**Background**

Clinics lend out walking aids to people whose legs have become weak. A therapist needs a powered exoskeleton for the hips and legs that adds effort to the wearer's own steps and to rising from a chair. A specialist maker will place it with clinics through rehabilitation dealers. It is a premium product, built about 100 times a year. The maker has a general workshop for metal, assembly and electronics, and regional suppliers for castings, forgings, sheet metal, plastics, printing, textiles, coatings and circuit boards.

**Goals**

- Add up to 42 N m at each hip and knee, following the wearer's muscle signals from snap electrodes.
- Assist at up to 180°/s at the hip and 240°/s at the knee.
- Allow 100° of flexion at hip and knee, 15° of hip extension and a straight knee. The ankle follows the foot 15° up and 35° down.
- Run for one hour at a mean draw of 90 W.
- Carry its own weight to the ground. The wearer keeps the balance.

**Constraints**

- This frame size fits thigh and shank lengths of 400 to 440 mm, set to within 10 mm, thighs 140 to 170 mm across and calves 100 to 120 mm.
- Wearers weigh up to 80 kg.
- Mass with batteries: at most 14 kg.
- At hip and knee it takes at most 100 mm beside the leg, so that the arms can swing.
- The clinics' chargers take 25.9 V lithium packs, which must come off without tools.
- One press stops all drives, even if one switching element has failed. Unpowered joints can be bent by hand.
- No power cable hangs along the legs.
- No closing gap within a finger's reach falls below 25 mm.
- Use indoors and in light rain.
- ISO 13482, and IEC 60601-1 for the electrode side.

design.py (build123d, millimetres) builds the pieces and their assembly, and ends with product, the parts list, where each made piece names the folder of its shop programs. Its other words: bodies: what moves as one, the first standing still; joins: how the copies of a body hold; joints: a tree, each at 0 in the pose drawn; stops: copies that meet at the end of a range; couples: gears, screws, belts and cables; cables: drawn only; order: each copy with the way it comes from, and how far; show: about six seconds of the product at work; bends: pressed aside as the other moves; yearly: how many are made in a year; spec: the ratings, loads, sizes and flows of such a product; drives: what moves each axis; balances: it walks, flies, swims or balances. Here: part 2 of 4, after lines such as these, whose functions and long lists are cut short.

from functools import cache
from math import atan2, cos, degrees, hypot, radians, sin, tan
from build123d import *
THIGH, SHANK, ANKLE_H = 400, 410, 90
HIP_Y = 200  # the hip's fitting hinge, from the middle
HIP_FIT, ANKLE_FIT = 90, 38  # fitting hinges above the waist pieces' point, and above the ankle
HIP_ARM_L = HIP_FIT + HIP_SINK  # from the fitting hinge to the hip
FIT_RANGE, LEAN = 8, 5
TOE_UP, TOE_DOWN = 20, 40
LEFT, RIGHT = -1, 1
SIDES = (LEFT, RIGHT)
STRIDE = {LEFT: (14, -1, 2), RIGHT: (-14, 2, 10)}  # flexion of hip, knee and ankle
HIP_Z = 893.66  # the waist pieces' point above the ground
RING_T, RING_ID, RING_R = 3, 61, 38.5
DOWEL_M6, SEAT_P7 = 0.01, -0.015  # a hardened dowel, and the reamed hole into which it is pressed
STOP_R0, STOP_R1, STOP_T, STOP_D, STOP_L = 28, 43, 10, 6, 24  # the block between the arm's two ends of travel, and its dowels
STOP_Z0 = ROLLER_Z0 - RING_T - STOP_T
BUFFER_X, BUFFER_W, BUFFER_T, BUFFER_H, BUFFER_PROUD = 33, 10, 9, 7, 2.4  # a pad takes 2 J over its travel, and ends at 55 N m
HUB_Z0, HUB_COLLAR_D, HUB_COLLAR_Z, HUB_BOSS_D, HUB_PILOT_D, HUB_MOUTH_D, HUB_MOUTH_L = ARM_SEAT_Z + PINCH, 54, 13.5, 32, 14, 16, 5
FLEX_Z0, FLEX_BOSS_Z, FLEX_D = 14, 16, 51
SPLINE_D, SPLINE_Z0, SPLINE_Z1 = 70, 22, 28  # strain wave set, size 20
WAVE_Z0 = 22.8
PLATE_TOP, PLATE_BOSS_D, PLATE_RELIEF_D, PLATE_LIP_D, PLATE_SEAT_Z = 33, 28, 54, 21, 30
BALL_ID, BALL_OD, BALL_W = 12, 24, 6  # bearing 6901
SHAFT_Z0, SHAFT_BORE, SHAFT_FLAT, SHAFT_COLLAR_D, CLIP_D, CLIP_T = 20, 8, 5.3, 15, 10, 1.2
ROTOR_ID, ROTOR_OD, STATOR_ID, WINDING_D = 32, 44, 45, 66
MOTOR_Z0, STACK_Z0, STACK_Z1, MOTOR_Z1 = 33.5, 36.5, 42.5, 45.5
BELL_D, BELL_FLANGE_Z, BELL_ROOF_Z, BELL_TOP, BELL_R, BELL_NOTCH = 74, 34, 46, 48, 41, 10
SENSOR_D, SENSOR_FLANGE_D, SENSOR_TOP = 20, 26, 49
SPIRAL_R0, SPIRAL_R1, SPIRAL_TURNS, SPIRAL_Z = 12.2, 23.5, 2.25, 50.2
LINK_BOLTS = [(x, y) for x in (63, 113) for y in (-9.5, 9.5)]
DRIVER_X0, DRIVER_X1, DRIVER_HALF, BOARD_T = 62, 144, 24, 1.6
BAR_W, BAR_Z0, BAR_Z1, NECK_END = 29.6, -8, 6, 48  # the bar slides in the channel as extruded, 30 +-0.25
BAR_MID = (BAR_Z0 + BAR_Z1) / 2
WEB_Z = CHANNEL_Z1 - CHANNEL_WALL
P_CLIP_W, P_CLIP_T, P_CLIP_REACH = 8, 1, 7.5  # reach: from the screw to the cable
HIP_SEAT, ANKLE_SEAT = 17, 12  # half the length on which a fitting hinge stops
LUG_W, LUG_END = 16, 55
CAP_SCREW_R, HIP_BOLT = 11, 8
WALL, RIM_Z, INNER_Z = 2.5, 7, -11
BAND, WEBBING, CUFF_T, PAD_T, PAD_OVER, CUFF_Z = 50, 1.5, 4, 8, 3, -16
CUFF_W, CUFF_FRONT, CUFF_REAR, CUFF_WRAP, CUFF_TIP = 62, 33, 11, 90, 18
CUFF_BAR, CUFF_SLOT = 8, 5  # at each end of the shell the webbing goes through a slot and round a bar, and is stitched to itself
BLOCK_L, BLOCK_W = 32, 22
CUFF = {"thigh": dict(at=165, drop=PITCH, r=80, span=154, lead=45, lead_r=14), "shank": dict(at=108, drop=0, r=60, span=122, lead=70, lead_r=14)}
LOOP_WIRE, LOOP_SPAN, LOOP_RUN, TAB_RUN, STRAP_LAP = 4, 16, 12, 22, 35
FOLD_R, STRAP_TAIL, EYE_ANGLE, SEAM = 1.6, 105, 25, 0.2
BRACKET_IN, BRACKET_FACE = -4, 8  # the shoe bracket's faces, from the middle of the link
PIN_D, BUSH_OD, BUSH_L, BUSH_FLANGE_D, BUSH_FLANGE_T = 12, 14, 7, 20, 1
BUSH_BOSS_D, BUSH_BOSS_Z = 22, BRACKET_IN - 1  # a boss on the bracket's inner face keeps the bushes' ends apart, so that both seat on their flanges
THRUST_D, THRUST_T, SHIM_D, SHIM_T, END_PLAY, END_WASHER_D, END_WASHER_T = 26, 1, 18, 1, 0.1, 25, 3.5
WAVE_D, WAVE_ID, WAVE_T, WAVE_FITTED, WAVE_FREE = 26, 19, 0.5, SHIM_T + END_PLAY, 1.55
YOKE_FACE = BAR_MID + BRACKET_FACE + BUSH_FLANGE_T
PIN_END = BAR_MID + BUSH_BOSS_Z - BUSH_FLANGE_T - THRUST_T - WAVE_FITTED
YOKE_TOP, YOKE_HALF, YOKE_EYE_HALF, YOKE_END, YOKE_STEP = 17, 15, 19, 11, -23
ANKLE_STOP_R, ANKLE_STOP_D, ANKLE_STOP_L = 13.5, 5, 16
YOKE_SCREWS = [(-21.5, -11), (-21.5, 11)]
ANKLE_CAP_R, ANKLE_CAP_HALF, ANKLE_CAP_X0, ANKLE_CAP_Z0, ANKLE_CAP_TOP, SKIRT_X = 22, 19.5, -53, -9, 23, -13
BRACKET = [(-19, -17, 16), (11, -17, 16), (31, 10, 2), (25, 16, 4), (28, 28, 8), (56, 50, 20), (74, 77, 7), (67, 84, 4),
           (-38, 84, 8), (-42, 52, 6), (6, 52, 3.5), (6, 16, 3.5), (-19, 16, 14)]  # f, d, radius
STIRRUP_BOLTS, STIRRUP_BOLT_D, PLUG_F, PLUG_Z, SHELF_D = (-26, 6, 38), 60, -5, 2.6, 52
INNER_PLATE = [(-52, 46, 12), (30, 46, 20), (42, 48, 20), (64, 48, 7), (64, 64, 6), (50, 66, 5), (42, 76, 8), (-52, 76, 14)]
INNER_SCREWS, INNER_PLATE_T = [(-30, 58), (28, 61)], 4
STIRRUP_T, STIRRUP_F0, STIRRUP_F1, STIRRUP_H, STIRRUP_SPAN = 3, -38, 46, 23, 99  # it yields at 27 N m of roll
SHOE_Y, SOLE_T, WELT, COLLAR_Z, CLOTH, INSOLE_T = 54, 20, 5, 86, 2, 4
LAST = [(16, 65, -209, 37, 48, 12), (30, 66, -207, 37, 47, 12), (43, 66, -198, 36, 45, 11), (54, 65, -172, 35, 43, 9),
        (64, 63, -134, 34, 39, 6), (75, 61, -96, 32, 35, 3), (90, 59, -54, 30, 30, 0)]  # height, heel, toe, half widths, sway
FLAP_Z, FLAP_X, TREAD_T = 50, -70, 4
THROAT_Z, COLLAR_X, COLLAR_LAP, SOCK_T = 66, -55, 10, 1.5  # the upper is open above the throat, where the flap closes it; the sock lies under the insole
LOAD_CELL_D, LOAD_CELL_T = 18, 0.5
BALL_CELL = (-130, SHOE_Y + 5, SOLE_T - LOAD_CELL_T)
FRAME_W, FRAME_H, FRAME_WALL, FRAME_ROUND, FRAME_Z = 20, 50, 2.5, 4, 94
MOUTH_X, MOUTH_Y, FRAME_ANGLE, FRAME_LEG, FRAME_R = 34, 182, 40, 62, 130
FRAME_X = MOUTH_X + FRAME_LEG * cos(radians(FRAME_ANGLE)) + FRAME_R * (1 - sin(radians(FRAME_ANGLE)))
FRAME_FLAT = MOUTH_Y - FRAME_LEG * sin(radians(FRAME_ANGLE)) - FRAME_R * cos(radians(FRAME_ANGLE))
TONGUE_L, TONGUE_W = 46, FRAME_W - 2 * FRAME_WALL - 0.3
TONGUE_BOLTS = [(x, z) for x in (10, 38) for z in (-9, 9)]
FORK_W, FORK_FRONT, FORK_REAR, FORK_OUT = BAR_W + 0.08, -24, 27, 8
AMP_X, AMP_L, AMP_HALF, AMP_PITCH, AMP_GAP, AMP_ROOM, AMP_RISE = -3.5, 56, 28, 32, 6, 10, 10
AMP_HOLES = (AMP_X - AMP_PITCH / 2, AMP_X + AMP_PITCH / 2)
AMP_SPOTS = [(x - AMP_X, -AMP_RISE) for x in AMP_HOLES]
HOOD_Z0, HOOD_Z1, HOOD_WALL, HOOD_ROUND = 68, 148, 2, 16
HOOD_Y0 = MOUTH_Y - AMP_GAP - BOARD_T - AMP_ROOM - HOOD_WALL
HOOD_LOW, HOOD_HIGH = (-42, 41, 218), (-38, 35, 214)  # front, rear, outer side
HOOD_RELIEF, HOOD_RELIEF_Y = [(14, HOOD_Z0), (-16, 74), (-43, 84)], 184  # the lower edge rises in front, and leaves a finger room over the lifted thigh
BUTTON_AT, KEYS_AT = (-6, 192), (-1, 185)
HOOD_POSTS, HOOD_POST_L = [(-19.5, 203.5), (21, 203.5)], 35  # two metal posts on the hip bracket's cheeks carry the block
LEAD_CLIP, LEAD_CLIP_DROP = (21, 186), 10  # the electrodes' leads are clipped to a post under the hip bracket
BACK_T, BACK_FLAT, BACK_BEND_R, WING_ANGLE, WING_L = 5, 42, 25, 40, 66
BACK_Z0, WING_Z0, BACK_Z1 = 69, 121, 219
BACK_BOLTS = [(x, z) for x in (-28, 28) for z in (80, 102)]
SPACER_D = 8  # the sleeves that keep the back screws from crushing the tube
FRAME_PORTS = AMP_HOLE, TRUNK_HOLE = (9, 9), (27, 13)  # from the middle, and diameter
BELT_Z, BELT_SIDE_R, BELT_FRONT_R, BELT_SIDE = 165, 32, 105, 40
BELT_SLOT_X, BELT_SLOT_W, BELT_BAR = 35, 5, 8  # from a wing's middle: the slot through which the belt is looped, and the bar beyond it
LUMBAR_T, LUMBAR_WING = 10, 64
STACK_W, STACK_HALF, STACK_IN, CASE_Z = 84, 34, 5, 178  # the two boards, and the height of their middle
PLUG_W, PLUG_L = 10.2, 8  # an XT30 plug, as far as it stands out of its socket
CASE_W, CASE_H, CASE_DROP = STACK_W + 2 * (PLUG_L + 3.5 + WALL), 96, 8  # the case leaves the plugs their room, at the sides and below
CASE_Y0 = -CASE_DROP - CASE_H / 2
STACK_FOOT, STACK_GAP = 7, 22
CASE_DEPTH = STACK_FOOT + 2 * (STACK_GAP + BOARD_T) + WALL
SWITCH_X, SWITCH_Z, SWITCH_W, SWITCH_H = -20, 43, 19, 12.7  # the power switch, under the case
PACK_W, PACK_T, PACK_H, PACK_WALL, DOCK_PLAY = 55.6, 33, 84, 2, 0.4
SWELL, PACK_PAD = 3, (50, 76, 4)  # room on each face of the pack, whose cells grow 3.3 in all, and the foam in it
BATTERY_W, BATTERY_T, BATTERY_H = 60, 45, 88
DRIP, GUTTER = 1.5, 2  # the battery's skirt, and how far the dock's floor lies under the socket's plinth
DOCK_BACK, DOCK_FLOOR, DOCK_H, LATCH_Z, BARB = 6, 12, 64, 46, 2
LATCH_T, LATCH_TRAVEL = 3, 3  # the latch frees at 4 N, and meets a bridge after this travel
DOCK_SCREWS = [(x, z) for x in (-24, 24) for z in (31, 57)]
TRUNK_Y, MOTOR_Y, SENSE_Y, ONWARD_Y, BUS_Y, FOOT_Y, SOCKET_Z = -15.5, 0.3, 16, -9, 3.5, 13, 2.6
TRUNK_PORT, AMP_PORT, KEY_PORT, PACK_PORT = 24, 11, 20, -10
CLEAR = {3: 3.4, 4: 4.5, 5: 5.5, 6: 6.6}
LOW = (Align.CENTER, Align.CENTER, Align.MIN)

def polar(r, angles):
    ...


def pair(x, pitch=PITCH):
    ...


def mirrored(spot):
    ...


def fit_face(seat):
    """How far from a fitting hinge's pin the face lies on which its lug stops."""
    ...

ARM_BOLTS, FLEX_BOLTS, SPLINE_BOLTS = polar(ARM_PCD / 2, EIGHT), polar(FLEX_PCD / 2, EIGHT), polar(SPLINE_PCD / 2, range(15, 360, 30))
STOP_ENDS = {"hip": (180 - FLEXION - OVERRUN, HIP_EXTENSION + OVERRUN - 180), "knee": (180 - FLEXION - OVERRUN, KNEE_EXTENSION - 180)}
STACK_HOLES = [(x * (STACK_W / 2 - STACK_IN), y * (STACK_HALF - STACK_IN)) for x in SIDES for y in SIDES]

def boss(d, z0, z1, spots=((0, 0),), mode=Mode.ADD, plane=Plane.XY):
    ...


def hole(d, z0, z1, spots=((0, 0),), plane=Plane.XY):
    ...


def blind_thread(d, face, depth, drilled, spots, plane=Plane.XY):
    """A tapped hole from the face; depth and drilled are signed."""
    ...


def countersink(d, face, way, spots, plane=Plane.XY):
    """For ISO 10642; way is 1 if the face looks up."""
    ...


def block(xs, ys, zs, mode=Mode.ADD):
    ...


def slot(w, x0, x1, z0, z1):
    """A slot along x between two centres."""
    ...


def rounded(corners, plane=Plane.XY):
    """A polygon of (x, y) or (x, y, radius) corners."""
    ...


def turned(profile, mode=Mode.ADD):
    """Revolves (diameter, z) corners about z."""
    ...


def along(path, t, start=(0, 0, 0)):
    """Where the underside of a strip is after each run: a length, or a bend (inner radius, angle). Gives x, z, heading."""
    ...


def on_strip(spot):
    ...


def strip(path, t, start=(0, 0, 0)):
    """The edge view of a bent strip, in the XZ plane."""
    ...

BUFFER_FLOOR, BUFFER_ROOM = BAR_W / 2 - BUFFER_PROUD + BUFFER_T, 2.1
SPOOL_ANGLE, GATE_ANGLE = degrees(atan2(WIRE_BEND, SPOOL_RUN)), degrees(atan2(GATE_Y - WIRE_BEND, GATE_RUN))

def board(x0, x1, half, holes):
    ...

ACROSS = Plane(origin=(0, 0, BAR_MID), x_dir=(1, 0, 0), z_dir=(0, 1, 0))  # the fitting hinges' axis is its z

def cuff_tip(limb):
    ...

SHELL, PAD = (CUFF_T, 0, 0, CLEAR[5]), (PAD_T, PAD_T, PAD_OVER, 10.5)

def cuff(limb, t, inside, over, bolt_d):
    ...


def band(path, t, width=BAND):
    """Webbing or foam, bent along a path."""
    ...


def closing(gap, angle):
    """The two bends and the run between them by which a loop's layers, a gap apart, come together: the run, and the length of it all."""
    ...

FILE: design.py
def tab_path(limb):
    """A ring: from the shell's front bar forward, round the loop's first bar, back inside, through the slot, and over its own start.
    That lap of 40 mm bears half the pull, and is bar-tacked three times."""
    c, bar = CUFF[limb], CUFF_BAR + 1
    return [bar, (c["lead_r"] - WEBBING, c["lead"]), TAB_RUN, (CUFF_T / 2, 180), TAB_RUN, (c["lead_r"] - 2 * WEBBING - CUFF_T, -c["lead"]), bar,
            ((CUFF_T + WEBBING + SEAM) / 2, 180), bar, (c["lead_r"] + SEAM, c["lead"]), TAB_RUN - 2]


def strap_paths(limb):
    """The strap's end, which is looped round the shell's rear bar and box-stitched to it over 75 mm; and its run from the slot round the
    inner side and the front of the leg, round the loop's second bar, and back along itself."""
    # The tail closes on the strap with hook and loop, whose pile fills the gap between them
    c, (x, z, _), (run, length) = CUFF[limb], cuff_tip(limb), closing(CUFF_T, EYE_ANGLE)
    lead, reach, rear_r = radians(c["lead"]), TAB_RUN + LOOP_SPAN + LOOP_RUN, c["span"] - z - length - 2
    lead_r = c["lead_r"] - WEBBING - (CUFF_T + LOOP_WIRE) / 2
    r = (c["span"] + 2 * WEBBING - c["lead_r"] + lead_r * cos(lead) - reach * sin(lead)) / (1 + cos(lead))
    front = 1 + CUFF_FRONT + (lead_r - r) * sin(lead) + reach * cos(lead)
    end = [STRAP_LAP, (rear_r - WEBBING - SEAM, CUFF_WRAP - 180), 2, (FOLD_R, -EYE_ANGLE), run, (FOLD_R, EYE_ANGLE), CUFF_BAR, (CUFF_T / 2, 180)]
    return end, [CUFF_BAR + length + 2, (rear_r, 180 - CUFF_WRAP), x - rear_r + front, (r - WEBBING, 180 - c["lead"]), LOOP_RUN, (LOOP_WIRE / 2, -180), LOOP_RUN,
                 (r + LOOP_WIRE, -STRAP_TAIL), 2]


def strap_path(limb):
    return sum(strap_paths(limb), [])


@cache
def make_thigh_cuff():
    return cuff("thigh", *SHELL)


@cache
def make_shank_cuff():
    return cuff("shank", *SHELL)


@cache
def make_thigh_pad():
    return cuff("thigh", *PAD)


@cache
def make_shank_pad():
    return cuff("shank", *PAD)


@cache
def make_thigh_tab():
    return band(tab_path("thigh"), WEBBING)


@cache
def make_shank_tab():
    return band(tab_path("shank"), WEBBING)


@cache
def make_thigh_strap():
    return band(strap_path("thigh"), WEBBING)


@cache
def make_shank_strap():
    return band(strap_path("shank"), WEBBING)


@cache
def make_cuff_block():
    with BuildPart() as part:
        with BuildSketch(Plane.XY.offset(CUFF_Z)):
            RectangleRounded(BLOCK_L, BLOCK_W, 3)
        extrude(amount=WEB_Z - CUFF_Z)
        hole(CLEAR[5], CUFF_Z, WEB_Z, pair(0))
        hole(10, WEB_Z - 5.5, WEB_Z, [(x - CUFF["shank"]["at"], y) for x, y in LINK_BOLTS[2:]])  # room for two link screws' heads at the shank
    return part.part


# ---------------------------------------------------------------- ankle

YOKE_X0, YOKE_SEAT_Z, YOKE_SLOT = -ANKLE_FIT - ANKLE_SEAT, BAR_MID + fit_face(ANKLE_SEAT), (5, -55, -14)
YOKE_X1, LEAD_Z = -ANKLE_FIT + ANKLE_SEAT, 9
ANKLE_STOPS = mirrored((0, ANKLE_STOP_R))


def yoke_outline():
    half = [(YOKE_X0, YOKE_HALF, 2), (YOKE_STEP, YOKE_HALF, 20), (-8, YOKE_EYE_HALF, 20), (YOKE_END, YOKE_EYE_HALF, 9)]
    return rounded(half + [(x, -y, r) for x, y, r in reversed(half)])


@cache
def make_ankle_yoke():
    wide = (-2 * YOKE_HALF, 2 * YOKE_HALF)
    with BuildPart() as part:
        extrude(Pos(0, 0, BAR_Z0) * yoke_outline(), YOKE_TOP - BAR_Z0)
        block((YOKE_X1, YOKE_END), wide, (BAR_Z0, YOKE_FACE), Mode.SUBTRACT)
        block((YOKE_X0, YOKE_X1), (-LUG_W / 2, LUG_W / 2), (BAR_Z0, YOKE_SEAT_Z), Mode.SUBTRACT)
        slot(*YOKE_SLOT, YOKE_SEAT_Z, YOKE_TOP)  # takes the foot's lead, and lets the cheeks close on the lug
        hole(PIN_D, YOKE_FACE, YOKE_TOP)
        hole(ANKLE_STOP_D + SEAT_P7, YOKE_FACE, YOKE_TOP, ANKLE_STOPS)
        hole(CLEAR[3], YOKE_FACE, YOKE_TOP, YOKE_SCREWS)
        hole(5.3, -YOKE_HALF, 0, [(-ANKLE_FIT, 0)], ACROSS)
        hole(5, 0, YOKE_HALF, [(-ANKLE_FIT, 0)], ACROSS)
    return part.part


PIN_HEAD_D, PIN_TOP, PIN_JOURNAL, PIN_SEAT = 15, YOKE_TOP + 1.5, PIN_D - 0.03, PIN_D + 0.04
PIN_THREAD, PIN_DRILLED = 10, 11.4
PIN_OUTSIDE = [(PIN_JOURNAL - 0.8, PIN_END), (PIN_JOURNAL, PIN_END + 0.4), (PIN_JOURNAL, YOKE_FACE), (PIN_SEAT, YOKE_FACE + 0.2), (PIN_SEAT, YOKE_TOP),
               (PIN_HEAD_D, YOKE_TOP), (PIN_HEAD_D, PIN_TOP - 0.5), (PIN_HEAD_D - 1, PIN_TOP)]


@cache
def make_ankle_pin():
    """Pressed into the yoke up to its head; the screw in its end keeps the shoe bracket on."""
    with BuildPart() as part:
        turned([(0, PIN_END)] + PIN_OUTSIDE + [(0, PIN_TOP)])
        blind_thread(5, PIN_END, PIN_THREAD, PIN_DRILLED, [(0, 0)])
    return part.part


@cache
def make_ankle_cap():
    def outline(wall, z):
        r, half = ANKLE_CAP_R - wall, ANKLE_CAP_HALF - wall + 0.5
        return rounded([(ANKLE_CAP_X0, -half), (r, -r - 1, r), (r, r + 1, r), (ANKLE_CAP_X0, half)], Plane.XY.offset(z))
    with BuildPart() as room:
        extrude(outline(2, ANKLE_CAP_Z0), ANKLE_CAP_TOP - 2 - ANKLE_CAP_Z0)
        fillet([e for e in room.edges().group_by(Axis.Z)[-1] if e.center().X > ANKLE_CAP_X0 + 1], 7)
    with BuildPart() as part:
        extrude(outline(0, ANKLE_CAP_Z0), ANKLE_CAP_TOP - ANKLE_CAP_Z0)
        fillet([e for e in part.edges().group_by(Axis.Z)[-1] if e.center().X > ANKLE_CAP_X0 + 1], 9)
        add(room.part, mode=Mode.SUBTRACT)
        block((ANKLE_CAP_X0, ANKLE_CAP_X0 + 2), (-14, 14), (LEAD_Z + 2, ANKLE_CAP_TOP - 1.5))
        block((SKIRT_X, 30), (-30, 30), (ANKLE_CAP_Z0, YOKE_FACE + 0.5), Mode.SUBTRACT)
        boss(7.5, YOKE_TOP, ANKLE_CAP_TOP - 1, YOKE_SCREWS)
        hole(4, YOKE_TOP, YOKE_TOP + 4.6, YOKE_SCREWS)
        hole(9.5, -30, 0, [(-ANKLE_FIT, 0)], ACROSS)
    return part.part


STOP_SLOT_W, STOP_SLOT_Z = ANKLE_STOP_D + 0.5, YOKE_TOP - ANKLE_STOP_L - BAR_MID - 0.6


def stop_slots():
    """The two arcs in which the yoke's pins run, in the bracket's x (down) and y (forward)."""
    spare = degrees((STOP_SLOT_W - ANKLE_STOP_D) / 2 / ANKLE_STOP_R)
    a, b = 90 - TOE_UP + spare, 90 + TOE_DOWN - spare
    with BuildSketch() as outline:
        with BuildLine(mode=Mode.PRIVATE) as arc:
            CenterArc((0, 0), ANKLE_STOP_R, a, b - a)
        for turn in (0, 180):
            SlotArc(arc.line.edge(), STOP_SLOT_W, rotation=turn)
    return outline.sketch


BRACKET_FOOT, PLUG_THREAD = max(d for _, d, _ in BRACKET), 7
BRACKET_EDGE, STIRRUP_THREAD, STIRRUP_DRILLED = 1.5, 8.3, 9.6
FLUTE, FLUTE_W, FLUTE_DEPTH = [(16, 12), (34, 17)], 4, 1.5  # d, f: the short groove under the ankle cap


@cache
def make_right_shoe_bracket():
    with BuildPart() as part:
        extrude(rounded([(d, f, r) for f, d, r in BRACKET], Plane.XY.offset(BRACKET_IN)), BRACKET_FACE - BRACKET_IN)
        chamfer(part.edges().group_by(Axis.Z)[-1], BRACKET_EDGE)
        with BuildSketch(Plane.XY.offset(BRACKET_FACE)):
            SlotCenterPoint((Vector(FLUTE[0]) + Vector(FLUTE[1])) / 2, FLUTE[1], FLUTE_W)
        extrude(amount=-FLUTE_DEPTH, mode=Mode.SUBTRACT)
        boss(BUSH_BOSS_D, BUSH_BOSS_Z, BRACKET_IN)
        hole(BUSH_OD, BUSH_BOSS_Z, BRACKET_FACE)
        extrude(Pos(0, 0, STOP_SLOT_Z) * stop_slots(), BRACKET_FACE - STOP_SLOT_Z, mode=Mode.SUBTRACT)
        blind_thread(5, BRACKET_IN, STIRRUP_THREAD, STIRRUP_DRILLED, [(STIRRUP_BOLT_D, f) for f in STIRRUP_BOLTS])
        hole(4, SHELF_D, SHELF_D + PLUG_THREAD, [(PLUG_F, PLUG_Z)], Plane.YZ)
        hole(CLEAR[4], SHELF_D + PLUG_THREAD, BRACKET_FOOT, [(PLUG_F, PLUG_Z)], Plane.YZ)  # the tap's way from below
    return part.part


@cache
def make_left_shoe_bracket():
    return mirror(make_right_shoe_bracket(), Plane.XZ)


@cache
def make_heel_plate():
    with BuildPart() as part:
        extrude(rounded([(d, f, r) for f, d, r in INNER_PLATE]), INNER_PLATE_T / 2, both=True)
        hole(CLEAR[4], -INNER_PLATE_T, INNER_PLATE_T, [(d, f) for f, d in INNER_SCREWS])
    return part.part


# ---------------------------------------------------------------- shoe
# The left one is drawn: x to the rear, y towards the other foot, z up from the ground under the ankle.

STIRRUP_Y0 = -BRACKET_IN - BAR_MID
STIRRUP_Z0 = SOLE_T - STIRRUP_T


def footprint(z, heel, toe, heel_half, ball_half, sway, grow=0.0, seam="heel"):
    heel, toe, heel_half, ball_half = heel + grow, toe - grow, heel_half + grow, ball_half + grow
    stations = [(0, 0, 0), (0.035, 0.62 * heel_half, 0), (0.16, heel_half, 0), (0.42, (2 * heel_half + ball_half) / 3, 0.1),
                (0.68, ball_half, 0.4), (0.9, 0.7 * ball_half, 0.8), (1, 0, 1)]
    edge = lambda s: [Vector(heel + (toe - heel) * k, SHOE_Y + sway * c + s * half, z) for k, half, c in stations]
    points = edge(-1) + edge(1)[-2:0:-1] if seam == "heel" else edge(1)[::-1] + edge(-1)[1:-1]
    return Face(Wire([Edge.make_spline(points, periodic=True, parameters=list(range(13)))]))


@cache
def shoe_last(seam="heel"):
    with BuildPart() as last:
        loft([footprint(*row, seam=seam) for row in LAST])
    return last.part


@cache
def lasted(layer, seam="heel"):
    """A layer of cloth on the last: 0 is the upper, 1 lies on it."""
    under = (lasted(0, seam) if layer else shoe_last(seam)).faces().sort_by(SortBy.AREA)[-1]
    return Solid.thicken(under, CLOTH)


@cache
def shoe_upper():
    with BuildPart() as part:
        add(lasted(0))
        block((-250, 100), (-50, 150), (SOLE_T, THROAT_Z), Mode.INTERSECT)
    return part.part


@cache
def shoe_collar():
    with BuildPart() as part:
        add(lasted(1, "toe"))
        block((COLLAR_X, 100), (-50, 150), (THROAT_Z - COLLAR_LAP, COLLAR_Z), Mode.INTERSECT)
    return part.part


@cache
def shoe_flap():
    with BuildPart() as part:
        add(lasted(1))
        block((-250, FLAP_X), (-50, 150), (FLAP_Z, COLLAR_Z), Mode.INTERSECT)
    return part.part


LEAD_X = 44  # where the load cells' leads leave the sole


@cache
def plain_sole(lift=0.0):
    """The whole sole with its rocker, or what lies so far above the tread."""
    with BuildPart() as part:
        loft([footprint(0, *LAST[0][1:], grow=WELT - 1), footprint(SOLE_T, *LAST[0][1:], grow=WELT)])
        rocker = [(-225, 12), (-150, 0, 300), (55, 0, 60), (75, 5), (75, -9), (-225, -9)]
        extrude(Pos(0, 0, lift) * rounded(rocker, Plane.XZ), 150, both=True, mode=Mode.SUBTRACT)
    return part.part


@cache
def shoe_sole():
    with BuildPart() as part:
        add(plain_sole(TREAD_T))
        block((-STIRRUP_F1 - 0.5, -STIRRUP_F0 + 0.5), (0, 120), (STIRRUP_Z0, SOLE_T), Mode.SUBTRACT)
        hole(LOAD_CELL_D + 1, BALL_CELL[2], SOLE_T, [BALL_CELL[:2]])
        block((BALL_CELL[0] + 6, LEAD_X + 2), (SHOE_Y + 1, SHOE_Y + 5), (SOLE_T - 5, SOLE_T), Mode.SUBTRACT)
        block((LEAD_X - 2, LEAD_X + 2), (0, SHOE_Y + 5), (SOLE_T - 5, SOLE_T), Mode.SUBTRACT)
    return part.part


@cache
def shoe_tread():
    with BuildPart() as part:
        add(plain_sole())
        add(plain_sole(TREAD_T), mode=Mode.SUBTRACT)
    return part.part


STIRRUP_UP = STIRRUP_H - 2 * STIRRUP_T
STIRRUP_PATH = [STIRRUP_UP, (STIRRUP_T, 90), STIRRUP_SPAN - 4 * STIRRUP_T, (STIRRUP_T, 90), STIRRUP_UP]
SIDEWAYS = Plane(origin=(0, 0, ANKLE_H), x_dir=(-1, 0, 0), z_dir=(0, 1, 0))  # its x is f, its y is -d


@cache
def sole_plate():
    middle = -(STIRRUP_F0 + STIRRUP_F1) / 2
    with BuildPart() as part:
        section = strip(STIRRUP_PATH, STIRRUP_T, (STIRRUP_Y0, STIRRUP_Z0 + STIRRUP_H, -90))
        extrude(Pos(middle, 0, 0) * Rot(0, 0, 90) * section, (STIRRUP_F1 - STIRRUP_F0) / 2, both=True)
        fillet(part.edges().filter_by(Axis.Y).group_by(Axis.Z)[-1], 4)
        hole(CLEAR[5], 0, SHOE_Y, [(f, -STIRRUP_BOLT_D) for f in STIRRUP_BOLTS], SIDEWAYS)
        hole(5.4, SHOE_Y, 120, [(f, -d) for f, d in INNER_SCREWS], SIDEWAYS)
    return part.part


@cache
def make_left_upper():
    return shoe_upper()


@cache
def make_right_upper():
    return mirror(shoe_upper(), Plane.XZ)


@cache
def make_left_flap():
    return shoe_flap()


@cache
def make_right_flap():
    return mirror(shoe_flap(), Plane.XZ)


@cache
def make_left_collar():
    return shoe_collar()


@cache
def make_right_collar():
    return mirror(shoe_collar(), Plane.XZ)


@cache
def make_left_sole():
    return shoe_sole()


@cache
def make_right_sole():
    return mirror(shoe_sole(), Plane.XZ)


@cache
def make_left_tread():
    return shoe_tread()


@cache
def make_right_tread():
    return mirror(shoe_tread(), Plane.XZ)


@cache
def make_left_sole_plate():
    return sole_plate()


@cache
def make_right_sole_plate():
    return mirror(sole_plate(), Plane.XZ)


@cache
def make_strobel_sock():
    """Stitched all round to the upper's lower edge, and cemented to the sole with its whole face."""
    with BuildPart() as part:
        extrude(Pos(0, 0, -SOLE_T) * section(shoe_last(), Plane.XY.offset(SOLE_T), mode=Mode.PRIVATE), SOCK_T, dir=(0, 0, 1))
    return part.part


@cache
def make_insole():
    with BuildPart() as part:
        extrude(footprint(0, *LAST[0][1:], grow=-1.5), INSOLE_T, dir=(0, 0, 1))
    return part.part


# ---------------------------------------------------------------- waist

def mouth(side):
    """The frame's open end: x runs into the tube."""
    return Pos(MOUTH_X, side * MOUTH_Y, 0) * Rot(0, 0, -side * FRAME_ANGLE)


def through_mouth(side, z=0):
    """A plane whose z crosses the tube and whose x runs into it."""
    return Plane(Pos(0, 0, z) * mouth(side) * Rot(90, 0, 0))


REARWARD = Plane(origin=(FRAME_X, 0, 0), x_dir=(0, 1, 0), z_dir=(1, 0, 0))


@cache
def make_waist_frame():
    run, turn = [FRAME_LEG, (FRAME_R, 90 - FRAME_ANGLE), 2 * FRAME_FLAT, (FRAME_R, 90 - FRAME_ANGLE), FRAME_LEG], FRAME_ANGLE
    spots = [s[:2] for s in along(run, 0, (MOUTH_X, -MOUTH_Y, turn))]
    with BuildPart() as part:
        with BuildLine(Plane.XY.offset(FRAME_Z)) as path:
            for step, a, b in zip(run, spots, spots[1:]):
                RadiusArc(a, b, -FRAME_R) if isinstance(step, tuple) else Line(a, b)
        with BuildSketch(Plane(Pos(0, 0, FRAME_Z) * mouth(LEFT) * Plane.YZ.location)):
            RectangleRounded(FRAME_W, FRAME_H, FRAME_ROUND)
            RectangleRounded(FRAME_W - 2 * FRAME_WALL, FRAME_H - 2 * FRAME_WALL, FRAME_ROUND - FRAME_WALL, mode=Mode.SUBTRACT)
        sweep(path=path.line)
        for side in SIDES:
            hole(CLEAR[5], -FRAME_W, FRAME_W, TONGUE_BOLTS, through_mouth(side, HIP_FIT))
        hole(CLEAR[5], -FRAME_W, 0, BACK_BOLTS, REARWARD)
        hole(SPACER_D + 0.2, 0, FRAME_W, BACK_BOLTS, REARWARD)
        for y, d in FRAME_PORTS:
            hole(d, FRAME_Z, FRAME_Z + FRAME_H, mirrored((FRAME_X, y)))
    return part.part


def bracket_outline():
    """The right hip bracket from above; turned over, it is the left one."""
    at = lambda x, y, r: (*tuple((mouth(RIGHT) * Pos(x, y)).position)[:2], r)
    half, out = TONGUE_W / 2, HIP_Y + FORK_OUT
    root = half / tan(radians(FRAME_ANGLE))
    return rounded([(FORK_FRONT, MOUTH_Y, 2), at(-root, -half, 6), at(TONGUE_L, -half, 3), at(TONGUE_L, half, 3), at(-2, half, 6),
                    (FORK_REAR, HIP_Y - 7, 5.5), (FORK_REAR, out, 3), (FORK_FRONT, out, 3)])


FORK_AXIS = Plane(origin=(0, HIP_Y, 0), x_dir=(0, 1, 0), z_dir=(1, 0, 0))
INWARD = Plane(origin=(0, MOUTH_Y, 0), x_dir=(1, 0, 0), z_dir=(0, -1, 0))
STUD_THREAD, STUD_DRILLED = 6.8, 7.6  # for the hex spacers


@cache
def make_hip_bracket():
    with BuildPart() as part:
        extrude(bracket_outline(), HIP_SEAT, both=True)
        block((-FORK_W / 2, FORK_W / 2), (HIP_Y - fit_face(HIP_SEAT), HIP_Y + FORK_OUT), (-HIP_SEAT, HIP_SEAT), Mode.SUBTRACT)
        hole(HIP_BOLT + 0.3, FORK_FRONT, 0, plane=FORK_AXIS)
        hole(HIP_BOLT, 0, FORK_REAR + 2, plane=FORK_AXIS)
        hole(5, -TONGUE_W / 2, TONGUE_W / 2, TONGUE_BOLTS, through_mouth(RIGHT))
        blind_thread(3, 0, -STUD_THREAD, -STUD_DRILLED, [(x, 0) for x in AMP_HOLES], INWARD)
        for way in SIDES:
            blind_thread(3, way * HIP_SEAT, -way * STUD_THREAD, -way * STUD_DRILLED, HOOD_POSTS + [LEAD_CLIP])
    return part.part


@cache
def make_amplifier_board():
    return board(-AMP_L / 2, AMP_L / 2, AMP_HALF, AMP_SPOTS)


@cache
def make_power_board():
    return board(-STACK_W / 2, STACK_W / 2, STACK_HALF, STACK_HOLES)


@cache
def make_main_board():
    return board(-STACK_W / 2, STACK_W / 2, STACK_HALF, STACK_HOLES)


HOOD_SEAT_Z = HIP_FIT + HIP_SEAT + HOOD_POST_L
HOOK_D, HOOK_Y = 9, 172
HOOK = [(-37.5, 94), (-46, 88), (-47, 68), (-68, 68), (-68, 88)]  # the front electrodes' leads are laid through it


def hip_block(side):
    def plan(edges, wall, z):
        front, rear, out = edges
        y0, r = HOOD_Y0 + wall, HOOD_ROUND - wall
        return rounded([(front + wall, side * y0, r - 8), (rear - wall, side * y0, r - 8), (rear - wall, side * (out - wall), r), (front + wall, side * (out - wall), r)], Plane.XY.offset(z))
    with BuildPart() as room:
        loft([plan(HOOD_LOW, HOOD_WALL, HOOD_Z0 + HOOD_WALL), plan(HOOD_HIGH, HOOD_WALL, HOOD_Z1 - HOOD_WALL)])
        fillet(room.edges().group_by(Axis.Z)[-1], 5)
        fillet(room.edges().group_by(Axis.Z)[0], 2)
        extrude(room.faces().sort_by(Axis.Z)[0], 2 * HOOD_WALL)
        for x, y in HOOD_POSTS:  # a rib and a boss under the roof for each post
            block((x - 1, x + 1), (side * HOOD_Y0, side * HOOD_LOW[2]), (HOOD_SEAT_Z + 0.5, HOOD_Z1), Mode.SUBTRACT)
            boss(9, HOOD_SEAT_Z, HOOD_Z1, [(x, side * y)], Mode.SUBTRACT)
        block((HOOD_LOW[0], HOOK[0][0] + 2), (side * HOOD_Y0, side * (HOOK_Y + 12)), (HOOK[0][1] - 12, HOOK[0][1] + 12), Mode.SUBTRACT)  # backs the hook
    with BuildPart() as part:
        loft([plan(HOOD_LOW, 0, HOOD_Z0), plan(HOOD_HIGH, 0, HOOD_Z1)])
        fillet(part.edges().group_by(Axis.Z)[-1], 7)
        fillet(part.edges().group_by(Axis.Z)[0], 3.5)
        with BuildLine(Plane.XZ.offset(-side * HOOK_Y)) as bend:
            FilletPolyline(*HOOK, radius=7)
        with BuildSketch(Plane(bend.line @ 0, z_dir=bend.line % 0)):
            Circle(HOOK_D / 2)
        sweep(path=bend.line)
        add(room.part, mode=Mode.SUBTRACT)
        with Locations(mouth(side) * Pos(10, 0, HOOD_Z0 - 1)):  # slides down over the frame
            Box(34, FRAME_W + 7, FRAME_Z + FRAME_H / 2 + 2 - HOOD_Z0, align=LOW, mode=Mode.SUBTRACT)
        block((AMP_HOLES[0] - 5, AMP_HOLES[1] + 5), (side * (HOOD_Y0 + HOOD_WALL), side * MOUTH_Y), (HOOD_Z0, HOOD_Z0 + 8), Mode.SUBTRACT)
        hole(CLEAR[3], -side * (HOOD_Y0 - 1), -side * (HOOD_Y0 + 3), [(x, HIP_FIT) for x in AMP_HOLES], Plane.XZ)
        hole(CLEAR[3], HOOD_SEAT_Z, HOOD_Z1, [(x, side * y) for x, y in HOOD_POSTS])
        relief = HOOD_RELIEF + [(HOOD_RELIEF[-1][0], HOOD_Z0 - 1), (HOOD_RELIEF[0][0], HOOD_Z0 - 1)]
        extrude(rounded(relief, Plane.XZ.offset(-side * HOOD_RELIEF_Y)), HOOD_LOW[2], dir=(0, side, 0), mode=Mode.SUBTRACT)
        hole(7.5, HOOD_LOW[0], FORK_FRONT, [(side * HIP_Y, HIP_FIT)], Plane.YZ)  # for the key of the hip's clamp screw
        hole(16.2 if side == RIGHT else 6, HOOD_Z1 - 5, HOOD_Z1, [(BUTTON_AT[0], side * BUTTON_AT[1])])  # stop button or the key panel's tail
    return part.part


@cache
def make_left_hip_block():
    return hip_block(LEFT)


@cache
def make_right_hip_block():
    return hip_block(RIGHT)


# The back plate is drawn as a strip: x runs to the wearer's left, y up, z forward.
WING_PATH = [BACK_FLAT, (BACK_BEND_R, WING_ANGLE), WING_L / 2 + BELT_SLOT_X + BELT_SLOT_W + BELT_BAR]
BELT_SLOT = [(BELT_SLOT_X + x * BELT_SLOT_W, BELT_Z + y * (BAND / 2 + 0.5), 1) for x, y in ((0, -1), (1, -1), (1, 1), (0, 1))]
WING_ROOT = along(WING_PATH, BACK_T)[2]


def wing(hand):
    """The middle of a wing's rear face, level with the waist pieces' point."""
    x, z, _ = along([WING_L / 2], BACK_T, WING_ROOT)[1]
    return on_strip((hand * x, z, hand * WING_ANGLE))


@cache
def make_back_plate():
    with BuildPart() as part:
        extrude(Pos(0, BACK_Z0, 0) * strip(WING_PATH, BACK_T), BACK_Z1 - BACK_Z0, dir=(0, 1, 0))
        block((BACK_FLAT - 4, 200), (BACK_Z0, WING_Z0), (0, 100), Mode.SUBTRACT)
        fillet([e for e in part.edges() if abs(e.length - BACK_T) < 0.01 and e.center().X > 1 and (e.center().X < BACK_FLAT - 1 or e.center().X > 100)], 4)
        docks = [(x, WING_Z0 + z) for x, z in DOCK_SCREWS]
        hole(CLEAR[3], 0, BACK_T, docks, Plane(wing(1)))
        countersink(3, BACK_T, 1, docks, Plane(wing(1)))
        extrude(rounded(BELT_SLOT, Plane(wing(1))), BACK_T, mode=Mode.SUBTRACT)
        mirror(about=Plane.YZ)
        hole(CLEAR[5], 0, BACK_T, BACK_BOLTS)
        hole(4.2, 0, BACK_T, [(x, CASE_Z + y) for x, y in STACK_HOLES])
    return part.part


LUMBAR_PATH = [LUMBAR_WING, (BACK_BEND_R - LUMBAR_T, WING_ANGLE), 2 * BACK_FLAT, (BACK_BEND_R - LUMBAR_T, WING_ANGLE), LUMBAR_WING]
LUMBAR_H = BACK_Z1 - WING_Z0


@cache
def make_lumbar_pad():
    return band(LUMBAR_PATH, LUMBAR_T, LUMBAR_H)


BELT_START = BELT_SLOT_X + BELT_SLOT_W + 0.4  # from the wing's middle: where the belt comes out of the slot


def belt_paths(long):
    """A half's end, which is looped round the wing's bar and box-stitched to it over 70 mm; and its run from the slot on.
    The short half ends in front of the left hip; the long half goes round the front and closes on it with hook and loop."""
    run, length = closing(BACK_T, EYE_ANGLE)
    end = [BELT_SIDE, (BELT_SIDE_R + WEBBING + SEAM, WING_ANGLE - 90), 2, (FOLD_R, EYE_ANGLE), run, (FOLD_R, -EYE_ANGLE), BELT_BAR, (BACK_T / 2, -180)]
    side = [BELT_BAR + length + 2, (BELT_SIDE_R, 90 - WING_ANGLE), BELT_SIDE]
    if not long:
        return end, side + [(BELT_FRONT_R, 75), 2]
    start = along([BELT_START + WING_L / 2], BACK_T, WING_ROOT)[1]
    start = (start[0] - BACK_T * sin(radians(WING_ANGLE)), start[1] + BACK_T * cos(radians(WING_ANGLE)), WING_ANGLE)
    half = along(side, WEBBING, start)[-1][0] - WEBBING
    return end, side + [(BELT_FRONT_R + WEBBING, 90), 2 * (half - BELT_FRONT_R) - WEBBING, (BELT_FRONT_R + WEBBING, 85)]


def belt_path(long):
    return sum(belt_paths(long), [])


@cache
def make_short_belt():
    return band(belt_path(False), WEBBING)


@cache
def make_long_belt():
    return band(belt_path(True), WEBBING)


PACK_Z, BUZZER_AT = STACK_FOOT + BOARD_T + SOCKET_Z, (-20, -18)

@cache
def make_controller_case():
    """Its open side follows the back plate; z runs to the rear. The top is closed against rain: vents, switch and trunks are underneath"""
    bend, lap, floor = BACK_BEND_R + BACK_T, 4, (CASE_Y0, CASE_Y0 + WALL)
    with BuildPart() as room:
        with BuildSketch(Plane.XY.offset(-lap)):
            with Locations((0, -CASE_DROP)):
                RectangleRounded(CASE_W - 2 * WALL, CASE_H - 2 * WALL, 9 - WALL)
        extrude(amount=lap + CASE_DEPTH - WALL)
        fillet(room.edges().group_by(Axis.Z)[-1], 6 - WALL)
    with BuildPart() as part:
        with BuildSketch(Plane.XY.offset(-lap)):
            with Locations((0, -CASE_DROP)):
                RectangleRounded(CASE_W, CASE_H, 9)
        extrude(amount=lap + CASE_DEPTH)
        fillet(part.edges().group_by(Axis.Z)[-1], 6)
        add(room.part, mode=Mode.SUBTRACT)
        reach = BACK_FLAT + bend + 1
        extrude(rounded([(-reach, 0, bend), (reach, 0, bend), (reach, -2 * bend), (-reach, -2 * bend)], Plane.XZ), CASE_H, both=True, mode=Mode.SUBTRACT)
        hole(CLEAR[3], CASE_DEPTH - 5, CASE_DEPTH, STACK_HOLES)
        hole(3, CASE_DEPTH - 5, CASE_DEPTH, [(BUZZER_AT[0] + x, BUZZER_AT[1] + y) for x, y in [(0, 0)] + polar(5, range(0, 360, 60))])  # the buzzer's sound
        block((-TRUNK_PORT - 8, TRUNK_PORT + 8), floor, (0, 18), Mode.SUBTRACT)  # the trunks
        block((-CASE_W, CASE_W), (PACK_PORT - PLUG_W / 2, PACK_PORT + PLUG_W / 2), (-lap, PACK_Z + 4), Mode.SUBTRACT)  # the batteries' leads
        block((SWITCH_X - SWITCH_W / 2 - 0.1, SWITCH_X + SWITCH_W / 2 + 0.1), floor, (SWITCH_Z - SWITCH_H / 2 - 0.1, SWITCH_Z + SWITCH_H / 2 + 0.1), Mode.SUBTRACT)
        for x in range(0, 43, 7):  # vents
            block((x - 1, x + 1), floor, (28, 48), Mode.SUBTRACT)
    return part.part


# Dock and battery: x across, y up, z to the rear
DOCK_W = BATTERY_W + 2 * (DOCK_PLAY + PACK_WALL)
BATTERY_Z = DOCK_BACK + DOCK_PLAY + BATTERY_T / 2
CELL_ROOM_W, CELL_ROOM_T, PLINTH = PACK_W + 0.4, PACK_T + 2 * SWELL, (52, 18)
SOCKET, BLADES, BLADE_L = (22, 10, 10), (-7.5, -2.5, 1.5, 7.5), 6  # plus, enable, thermistor, minus; their spacing keys the pack


def upright(w, t, r, y, z=0.0):
    return rounded([(-w / 2, z - t / 2, r), (w / 2, z - t / 2, r), (w / 2, z + t / 2, r), (-w / 2, z + t / 2, r)], Plane.XZ.offset(-y))


@cache
def make_battery_dock():
    depth = BATTERY_Z + BATTERY_T / 2 + DOCK_PLAY + PACK_WALL
    face, catch = depth - PACK_WALL, DOCK_FLOOR + LATCH_Z
    with BuildPart() as part:
        extrude(upright(DOCK_W, depth, 4, 0, depth / 2), DOCK_H, dir=(0, 1, 0))
        extrude(upright(BATTERY_W + 2 * DOCK_PLAY, BATTERY_T + 2 * DOCK_PLAY, 4, DOCK_FLOOR - GUTTER, BATTERY_Z), DOCK_H, dir=(0, 1, 0), mode=Mode.SUBTRACT)
        extrude(upright(*PLINTH, 2, DOCK_FLOOR - GUTTER, BATTERY_Z), GUTTER, dir=(0, 1, 0))
        drain = (BATTERY_T - PLINTH[1]) / 2 - 1
        for way in SIDES:  # the floor is open in front of the plinth and behind it
            extrude(upright(BATTERY_W - 2, drain, 3, 0, BATTERY_Z + way * (PLINTH[1] + drain + 1) / 2), DOCK_FLOOR, dir=(0, 1, 0), mode=Mode.SUBTRACT)
        for x in (-9, 8):
            block((x, x + 1), (DOCK_FLOOR + 10, DOCK_H), (face - 1, depth), Mode.SUBTRACT)
        back, stop, root = face + LATCH_T, face + LATCH_T + LATCH_TRAVEL, DOCK_FLOOR + 8
        latch = [(root - 4, face), (catch, face), (catch, face - BARB), (catch + 0.8, face - BARB), (DOCK_H, face), (DOCK_H + 6, face + 3), (DOCK_H + 6, back + 3), (DOCK_H, back),
                 (root, back), (root - 4, depth)]
        extrude(rounded(latch, Plane.YZ), 8, both=True)
        bridge = [(-12, depth), (-9, depth), (-9, stop), (9, stop), (9, depth), (12, depth), (12, stop + 2.5, 2), (-12, stop + 2.5, 2)]
        extrude(rounded(bridge, Plane.XZ.offset(-DOCK_H)), 8, dir=(0, -1, 0))
        block((-SOCKET[0] / 2 - 0.1, SOCKET[0] / 2 + 0.1), (DOCK_FLOOR - SOCKET[1], DOCK_FLOOR), (BATTERY_Z - SOCKET[2] / 2 - 0.1, BATTERY_Z + SOCKET[2] / 2 + 0.1), Mode.SUBTRACT)
        hole(6, -DOCK_W, DOCK_W, [(DOCK_FLOOR / 2, BATTERY_Z)], Plane.YZ)
        hole(4, 0, DOCK_BACK, DOCK_SCREWS)
    return part.part


@cache
def make_battery_case():
    """A lip sheds rain over the dock's rim, and what runs down the case drips off its skirt, clear of the contacts."""
    rim, over = DOCK_H - DOCK_FLOOR + 0.5, DOCK_PLAY + PACK_WALL
    with BuildPart() as lip:
        extrude(upright(BATTERY_W + 2 * over, BATTERY_T + 2 * over, 4 + over, rim), 4, dir=(0, 1, 0))
        chamfer(lip.faces().sort_by(Axis.Y)[-1].edges(), 2)
        block((-9, 9), (rim, BATTERY_H), (0, BATTERY_T), Mode.SUBTRACT)  # the latch's way
    with BuildPart() as part:
        extrude(upright(BATTERY_W, BATTERY_T, 4, -DRIP), BATTERY_H + DRIP, dir=(0, 1, 0))
        chamfer(part.faces().sort_by(Axis.Y)[0].edges(), 0.8)
        add(lip.part)
        extrude(upright(CELL_ROOM_W, BATTERY_T - 2 * PACK_WALL, 2, 0), DRIP, dir=(0, -1, 0), mode=Mode.SUBTRACT)
        extrude(upright(CELL_ROOM_W, CELL_ROOM_T, 2, PACK_WALL), BATTERY_H, dir=(0, 1, 0), mode=Mode.SUBTRACT)
        block((-10.3, 10.3), (0, PACK_WALL), (-4.3, 4.3), Mode.SUBTRACT)
        hole(2.5, 0, -PACK_WALL, [(0, way * (PACK_T + SWELL) / 2) for way in SIDES], Plane.XZ)  # vents
        block((-9, 9), (LATCH_Z - 0.5, LATCH_Z + 7), (BATTERY_T / 2 - BARB + 0.2, BATTERY_T), Mode.SUBTRACT)  # the latch's pocket
    return part.part


@cache
def make_battery_lid():
    with BuildPart() as part:
        extrude(upright(BATTERY_W, BATTERY_T, 4, 0), 4, dir=(0, 1, 0))
        fillet(part.faces().sort_by(Axis.Y)[-1].edges(), 3)
        extrude(upright(CELL_ROOM_W - 0.4, CELL_ROOM_T - 0.4, 2, 0), 1.8, dir=(0, -1, 0))
    return part.part


@cache
def make_battery_pad():
    """Stuck on each face of the pack, which is bonded to the case by its lower end only."""
    with BuildPart() as part:
        with BuildSketch():
            RectangleRounded(*PACK_PAD[:2], 3)
        extrude(amount=PACK_PAD[2])
    return part.part


# ---------------------------------------------------------------- bought parts

def ring(outer, inner, z0, z1):
    with BuildPart() as part:
        boss(outer, z0, z1)
        if inner:
            hole(inner, z0, z1)
    return part.part


def hexagon(across, z0, z1, mode=Mode.ADD):
    with BuildSketch(Plane.XY.offset(z0)) as outline:
        RegularPolygon(across / 2, 6, major_radius=False)
    extrude(outline.sketch, z1 - z0, mode=mode)


@cache
def screw(standard, d, length):
    with BuildPart() as part:
        if standard == "ISO4762":
            head, top, key = {3: 5.5, 4: 7, 5: 8.5, 8: 13}[d], d, {3: 2.5, 4: 3, 5: 4, 8: 6}[d]
            outline = [(d, 0), (head, 0), (head, 0.9 * d), (0.9 * head, d)]
        elif standard == "ISO7380":
            head, top, key = 1.9 * d, 0.55 * d, {3: 2, 4: 2.5, 5: 3}[d]
            outline = [(d, 0), (head, 0), (head, 0.08 * d), (0.9 * head, 0.22 * d), (0.4 * head, top)]
        else:
            top, key = 0, {3: 2, 5: 3, 6: 4}[d]
            outline = [(d, -0.62 * d), (2.24 * d, 0)]
        turned([(0, -length), (0.78 * d, -length), (d, 0.12 * d - length), *outline, (0, top)])
        hexagon(key, top - 0.4 * d, top, Mode.SUBTRACT)
    return part.part


@cache
def dowel(d, length):
    with BuildPart() as part:
        boss(d, 0, length)
        chamfer(part.edges().filter_by(GeomType.CIRCLE), 0.1 * d)
    return part.part


@cache
def spacer(length):
    with BuildPart() as part:
        hexagon(5.5, 0, length)
        boss(3, -6, 0)
        hole(3, length - min(length - 1, 8), length)
    return part.part


def lock_nut():
    with BuildPart() as part:
        hexagon(8, 0, 4.7)
        boss(7.5, 4.7, 6.2)
        hole(5, 0, 6.2)
    return part.part


def clinch_nut():
    with BuildPart() as part:
        turned([(4, -0.9), (5.4, -0.9), (5.4, 0), (7.9, 0), (7.9, 2), (4, 2)])
    return part.part


@cache
def p_clip(d):
    """Its foot lies on z = 0 about the screw; the cable runs along x, on the side of -y."""
    with BuildPart() as part:
        with BuildSketch(Plane.YZ):
            with Locations((-P_CLIP_REACH, d / 2 + P_CLIP_T)):
                Circle(d / 2 + P_CLIP_T)
            with Locations((-P_CLIP_REACH, 0)):
                Rectangle(P_CLIP_REACH + P_CLIP_W / 2, 2 * P_CLIP_T, align=Align.MIN)
            with Locations((-P_CLIP_REACH, d / 2 + P_CLIP_T)):
                Circle(d / 2, mode=Mode.SUBTRACT)
        extrude(amount=P_CLIP_W / 2, both=True)
        hole(3.2, 0, 2 * P_CLIP_T)
    return part.part


def grommet(d):
    with BuildPart() as part:
        turned([(d - 1.5, -FRAME_WALL), (d, -FRAME_WALL), (d, 0), (d + 2, 0), (d + 2, 1), (d - 1.5, 1)])
    return part.part


def e_clip():
    with BuildPart() as part:
        boss(20, 0, CLIP_T)
        hole(CLIP_D, 0, CLIP_T)
        block((0, 10), (-4.2, 4.2), (0, CLIP_T), Mode.SUBTRACT)
    return part.part


def bush():
    bore, seat, end = PIN_D + 0.02, BUSH_OD + 0.04, BUSH_FLANGE_T - BUSH_L
    with BuildPart() as part:
        turned([(bore, end), (seat, end), (seat, 0), (BUSH_FLANGE_D, 0), (BUSH_FLANGE_D, BUSH_FLANGE_T), (bore, BUSH_FLANGE_T)])
    return part.part


def end_washer():
    with BuildPart() as part:
        boss(END_WASHER_D, 0, END_WASHER_T)
        hole(5.3, 0, END_WASHER_T)
        countersink(5, END_WASHER_T, 1, [(0, 0)])
    return part.part


def wave_washer():
    """Three waves and a gap, at its fitted height."""
    def across(angle):
        z = (WAVE_FITTED - WAVE_T) * (1 - cos(radians(3 * angle))) / 2
        return rounded([(WAVE_ID / 2, z), (WAVE_D / 2, z), (WAVE_D / 2, z + WAVE_T), (WAVE_ID / 2, z + WAVE_T)], Plane.XZ.rotated((0, 0, angle)))
    with BuildPart() as part:
        loft([across(angle) for angle in range(0, 360, 10)])
    return part.part


def circular_spline():
    with BuildPart() as part:
        boss(SPLINE_D - 0.02, SPLINE_Z0, SPLINE_Z1)
        hole(FLEX_D + 0.2, SPLINE_Z0, SPLINE_Z1)
        hole(CLEAR[3], SPLINE_Z0, SPLINE_Z1, SPLINE_BOLTS)
    return part.part


def flexspline():
    with BuildPart() as part:
        turned([(HUB_PILOT_D, FLEX_Z0), (FLEX_D, FLEX_Z0), (FLEX_D, SPLINE_Z1), (FLEX_D - 1, SPLINE_Z1), (FLEX_D - 1, FLEX_Z0 + 0.4),
                (HUB_BOSS_D, FLEX_Z0 + 0.4), (HUB_BOSS_D, FLEX_BOSS_Z), (HUB_PILOT_D, FLEX_BOSS_Z)])
        hole(CLEAR[4], FLEX_Z0, FLEX_BOSS_Z, FLEX_BOLTS)
    return part.part


def wave_generator():
    with BuildPart() as part:
        turned([(0, WAVE_Z0), (FLEX_D - 1.2, WAVE_Z0), (FLEX_D - 1.2, SPLINE_Z1), (38, SPLINE_Z1), (38, SPLINE_Z1 - 2), (15.6, SPLINE_Z1 - 2), (15.6, PLATE_SEAT_Z), (0, PLATE_SEAT_Z)])
        hole(BALL_ID + 0.02, WAVE_Z0, PLATE_SEAT_Z)
        block((SHAFT_FLAT + 0.02, 6.5), (-3.5, 3.5), (WAVE_Z0, PLATE_SEAT_Z - 1))
    return part.part


def stator():
    with BuildPart() as part:
        boss(SPLINE_D - 0.05, STACK_Z0, STACK_Z1)
        hole(STATOR_ID, STACK_Z0, STACK_Z1)
        turned([(STATOR_ID + 2, MOTOR_Z0), (WINDING_D, MOTOR_Z0), (WINDING_D, MOTOR_Z1), (STATOR_ID + 2, MOTOR_Z1)])
    return part.part


def sensor_body():
    with BuildPart() as part:
        turned([(12.2, BELL_ROOF_Z), (SENSOR_D, BELL_ROOF_Z), (SENSOR_D, BELL_TOP), (SENSOR_FLANGE_D, BELL_TOP), (SENSOR_FLANGE_D, SENSOR_TOP), (12.2, SENSOR_TOP)])
    return part.part


def strap_loop():
    with BuildPart() as part:
        with BuildLine() as path:
            FilletPolyline(*[(x * LOOP_SPAN / 2, y * (BAND / 2 + 4.5)) for x, y in ((-1, -1), (1, -1), (1, 1), (-1, 1))], radius=4.5, close=True)
        with BuildSketch(Plane(origin=(LOOP_SPAN / 2, 0, 0), z_dir=(0, 1, 0))):
            Circle(LOOP_WIRE / 2)
        sweep(path=Wire(path.edges()))
    return part.part


def battery_pack():
    with BuildPart() as part:
        extrude(upright(PACK_W, PACK_T, 3, PACK_WALL), PACK_H, dir=(0, 1, 0))
        block((-10, 10), (0, PACK_WALL), (-4, 4))
        for x in BLADES:
            block((x - 0.4, x + 0.4), (0, BLADE_L + 1), (-3, 3), Mode.SUBTRACT)
    return part.part


def rocker_switch():
    with BuildPart() as part:
        block((-SWITCH_W / 2, SWITCH_W / 2), (-SWITCH_H / 2, SWITCH_H / 2), (-11, 0))
        block((-10.5, 10.5), (-7.5, 7.5), (0, 2))
        extrude(rounded([(-8, 2), (8, 2), (8, 5), (0, 3), (-8, 3)], Plane.XZ), 5, both=True)
        for x in (-3.5, 3.5):
            block((x - 0.4, x + 0.4), (-2.4, 2.4), (-17, -11))
    return part.part


def battery_socket():
    with BuildPart() as part:
        Box(*SOCKET)
        for x in BLADES:
            block((x - 0.4, x + 0.4), (SOCKET[1] / 2, SOCKET[1] / 2 + BLADE_L), (-2.5, 2.5))
    return part.part


def stop_button():
    with BuildPart() as part:
        turned([(0, -24), (15, -24), (15, -10), (16, -10), (16, 0), (22, 0), (22, 3), (14, 3), (14, 8), (29, 8), (29, 14), (22, 18), (0, 19)])
    return part.part


def key_panel():
    with BuildPart() as part:
        with BuildSketch():
            RectangleRounded(54, 30, 7)
        extrude(amount=1)
        boss(8, 1, 1.6, [(x, y) for x in (-18, -6, 6, 18) for y in (-7, 7)])
    return part.part


def foot_plug():
    with BuildPart() as part:
        turned([(0, -6), (4, -6), (4, 0), (12, 0), (12, 10), (13, 10), (13, 19), (9, 25), (0, 25)])
    return part.part


def electrode():
    with BuildPart() as part:
        turned([(0, 0), (20, 0), (20, 1.5), (10, 1.5), (10, 5), (0, 5)])
    return part.part


def electrode_pair():
    with BuildPart() as part:
        with BuildSketch():
            SlotOverall(44, 20)
        extrude(amount=1.5)
        boss(10, 1.5, 5, [(-12, 0), (12, 0)])
    return part.part


# ---------------------------------------------------------------- where the links stand

FLIP = Rot(180, 0, 0)
WAIST = Pos(0, 0, HIP_Z)
BACK = WAIST * Plane(origin=(FRAME_X - FRAME_W / 2, 0, 0), x_dir=(0, -1, 0), z_dir=(-1, 0, 0)).location
CONTROLLER = BACK * Pos(0, CASE_Z, 0) * Rot(0, 180, 0)
WINGS = [BACK * wing(-side) for side in SIDES]
DOCKS = [w * Pos(0, WING_Z0, 0) * Rot(0, 180, 0) for w in WINGS]
BATTERIES = [d * Pos(0, DOCK_FLOOR, BATTERY_Z) for d in DOCKS]
BRACKETS = [WAIST * Pos(0, 0, HIP_FIT) * (FLIP if side == LEFT else Pos()) for side in SIDES]
AMPLIFIERS = [WAIST * Plane(origin=(AMP_X, side * (MOUTH_Y - AMP_GAP), HIP_FIT + AMP_RISE), x_dir=(side, 0, 0), z_dir=(0, -side, 0)).location for side in SIDES]
BELTS = [w * Pos(0, BELT_Z, BACK_T) * Rot(0, 0, 90 + 90 * side) * Pos(BELT_START, 0, 0) * on_strip(along(belt_paths(False)[0], WEBBING)[-1]).inverse() for w, side in zip(WINGS, SIDES)]


def leg(side):
    """The places of one leg's links, from the hip's fitting hinge down."""
    hip, knee, ankle = STRIDE[side]
    hanging = Plane(origin=(0, 0, 0), x_dir=(0, 0, -1), z_dir=(0, side, 0)).location
    at = {"hip arm": WAIST * Pos(0, side * HIP_Y, HIP_FIT) * Rot(-side * LEAN, 0, 0) * hanging * Pos(HIP_ARM_L, 0, -BAR_MID)}
    at["thigh"] = at["hip arm"] * Rot(0, 0, side * hip)
    at["knee arm"] = at["thigh"] * Pos(THIGH, 0, 0)
    at["shank"] = at["knee arm"] * Rot(0, 0, -side * knee)
    at["ankle slider"] = at["shank"] * Pos(SHANK, 0, 0)
    at["ankle"] = at["ankle slider"] * Pos(-ANKLE_FIT, 0, BAR_MID) * Rot(0, -LEAN, 0) * Pos(ANKLE_FIT, 0, -BAR_MID)
    at["foot"] = at["ankle"] * Rot(0, 0, side * ankle)
    at["bracket"] = at["foot"] * Pos(0, 0, BAR_MID)
    at["shoe"] = at["foot"] * hanging.inverse() * Pos(0, 0, -ANKLE_H)
    return at


LEGS = [leg(side) for side in SIDES]
HIP_ARMS, KNEE_ARMS, SLIDERS, ANKLES, FEET, SHOE_BRACKETS, SHOES = ([at[k] for at in LEGS] for k in ("hip arm", "knee arm", "ankle slider", "ankle", "foot", "bracket", "shoe"))
# The four drives: left hip, left knee, right hip, right knee.
CASES = [at[k] for at in LEGS for k in ("thigh", "shank")]
OUTPUTS = [at[k] for at in LEGS for k in ("hip arm", "knee arm")]
DRIVES = [(side, joint, limb) for side in SIDES for joint, limb in (("hip", "thigh"), ("knee", "shank"))]
CUFFS = [c * Plane(origin=(CUFF[limb]["at"] + CUFF[limb]["drop"], 0, CUFF_Z), x_dir=(0, -side, 0), z_dir=(0, 0, -1)).location for c, (side, _, limb) in zip(CASES, DRIVES)]
TABS = [c * Pos(CUFF_BAR - CUFF_FRONT, 0, -WEBBING) * Rot(0, 0, 180) for c in CUFFS]
STRAPS = [c * on_strip(cuff_tip(limb)) * Pos(-CUFF_BAR, 0, -WEBBING) * on_strip(along(strap_paths(limb)[0], WEBBING)[-1]).inverse() for c, (_, _, limb) in zip(CUFFS, DRIVES)]
LOOPS = [t * on_strip(along(tab_path(limb), WEBBING)[3]) * Pos(LOOP_SPAN / 2, 0, WEBBING + CUFF_T / 2) for t, (_, _, limb) in zip(TABS, DRIVES)]
PADS = [c * Pos(0, 0, CUFF_T) for c in CUFFS]
HANDS = [side if joint == "hip" else -side for side, joint, _ in DRIVES]  # the way in which a housing turns as its joint flexes
STOPS = [c * Pos(0, 0, STOP_Z0 + STOP_T / 2) * (FLIP if hand < 0 else Pos()) for c, hand in zip(CASES, HANDS)]
BUFFERS = [s * Rot(0, 0, end) * Pos(BUFFER_X, way * (BUFFER_FLOOR - BUFFER_T / 2), 0) for s, (_, joint, _) in zip(STOPS, DRIVES) for end, way in zip(STOP_ENDS[joint], SIDES)]
# A spool is set so that its spiral makes SPIRAL_TURNS in the middle of the joint's range. These are the degrees that it makes as drawn.
WRAPS = [360 * SPIRAL_TURNS + hand * (STRIDE[side][joint == "knee"] + sum(STOP_ENDS[joint]) / 2) for hand, (side, joint, _) in zip(HANDS, DRIVES)]
SPOOLS = [c * Rot(0, 0, GATE_ANGLE - wrap - SPOOL_ANGLE) for c, wrap in zip(CASES, WRAPS)]
LEAD_CLIPS = [WAIST * Pos(LEAD_CLIP[0], side * LEAD_CLIP[1], HIP_FIT - HIP_SEAT - LEAD_CLIP_DROP) * Rot(0, 0, 90 + 90 * side) * FLIP for side in SIDES]
INNER_Y = STIRRUP_Y0 + STIRRUP_SPAN
# Muscle sites on the thigh: along it, and to the front or rear.
SITES = [(70, 1), (246, 1), (70, -1), (246, -1)]
SITE_Z, SITE_OUT, REFERENCE_X, REFERENCE_Z = -108, 82, 100, -24


def handed(angles):
    """Spots on the ring's circle of all four drives, each for its hand."""
    return [c * Pos(x, hand * y) for c, hand in zip(CASES, HANDS) for x, y in polar(RING_R, angles)]


def at(frames, spots, z=0.0, turn=Pos()):
    return [f * Pos(x, y, z) * turn for f in frames for x, y in spots]


CENTRE = [(0, 0)]

if __name__ == "__main__":
    cap, button, sunk = (lambda d, length, name=name: screw(name, d, length) for name in ("ISO4762", "ISO7380", "ISO10642"))
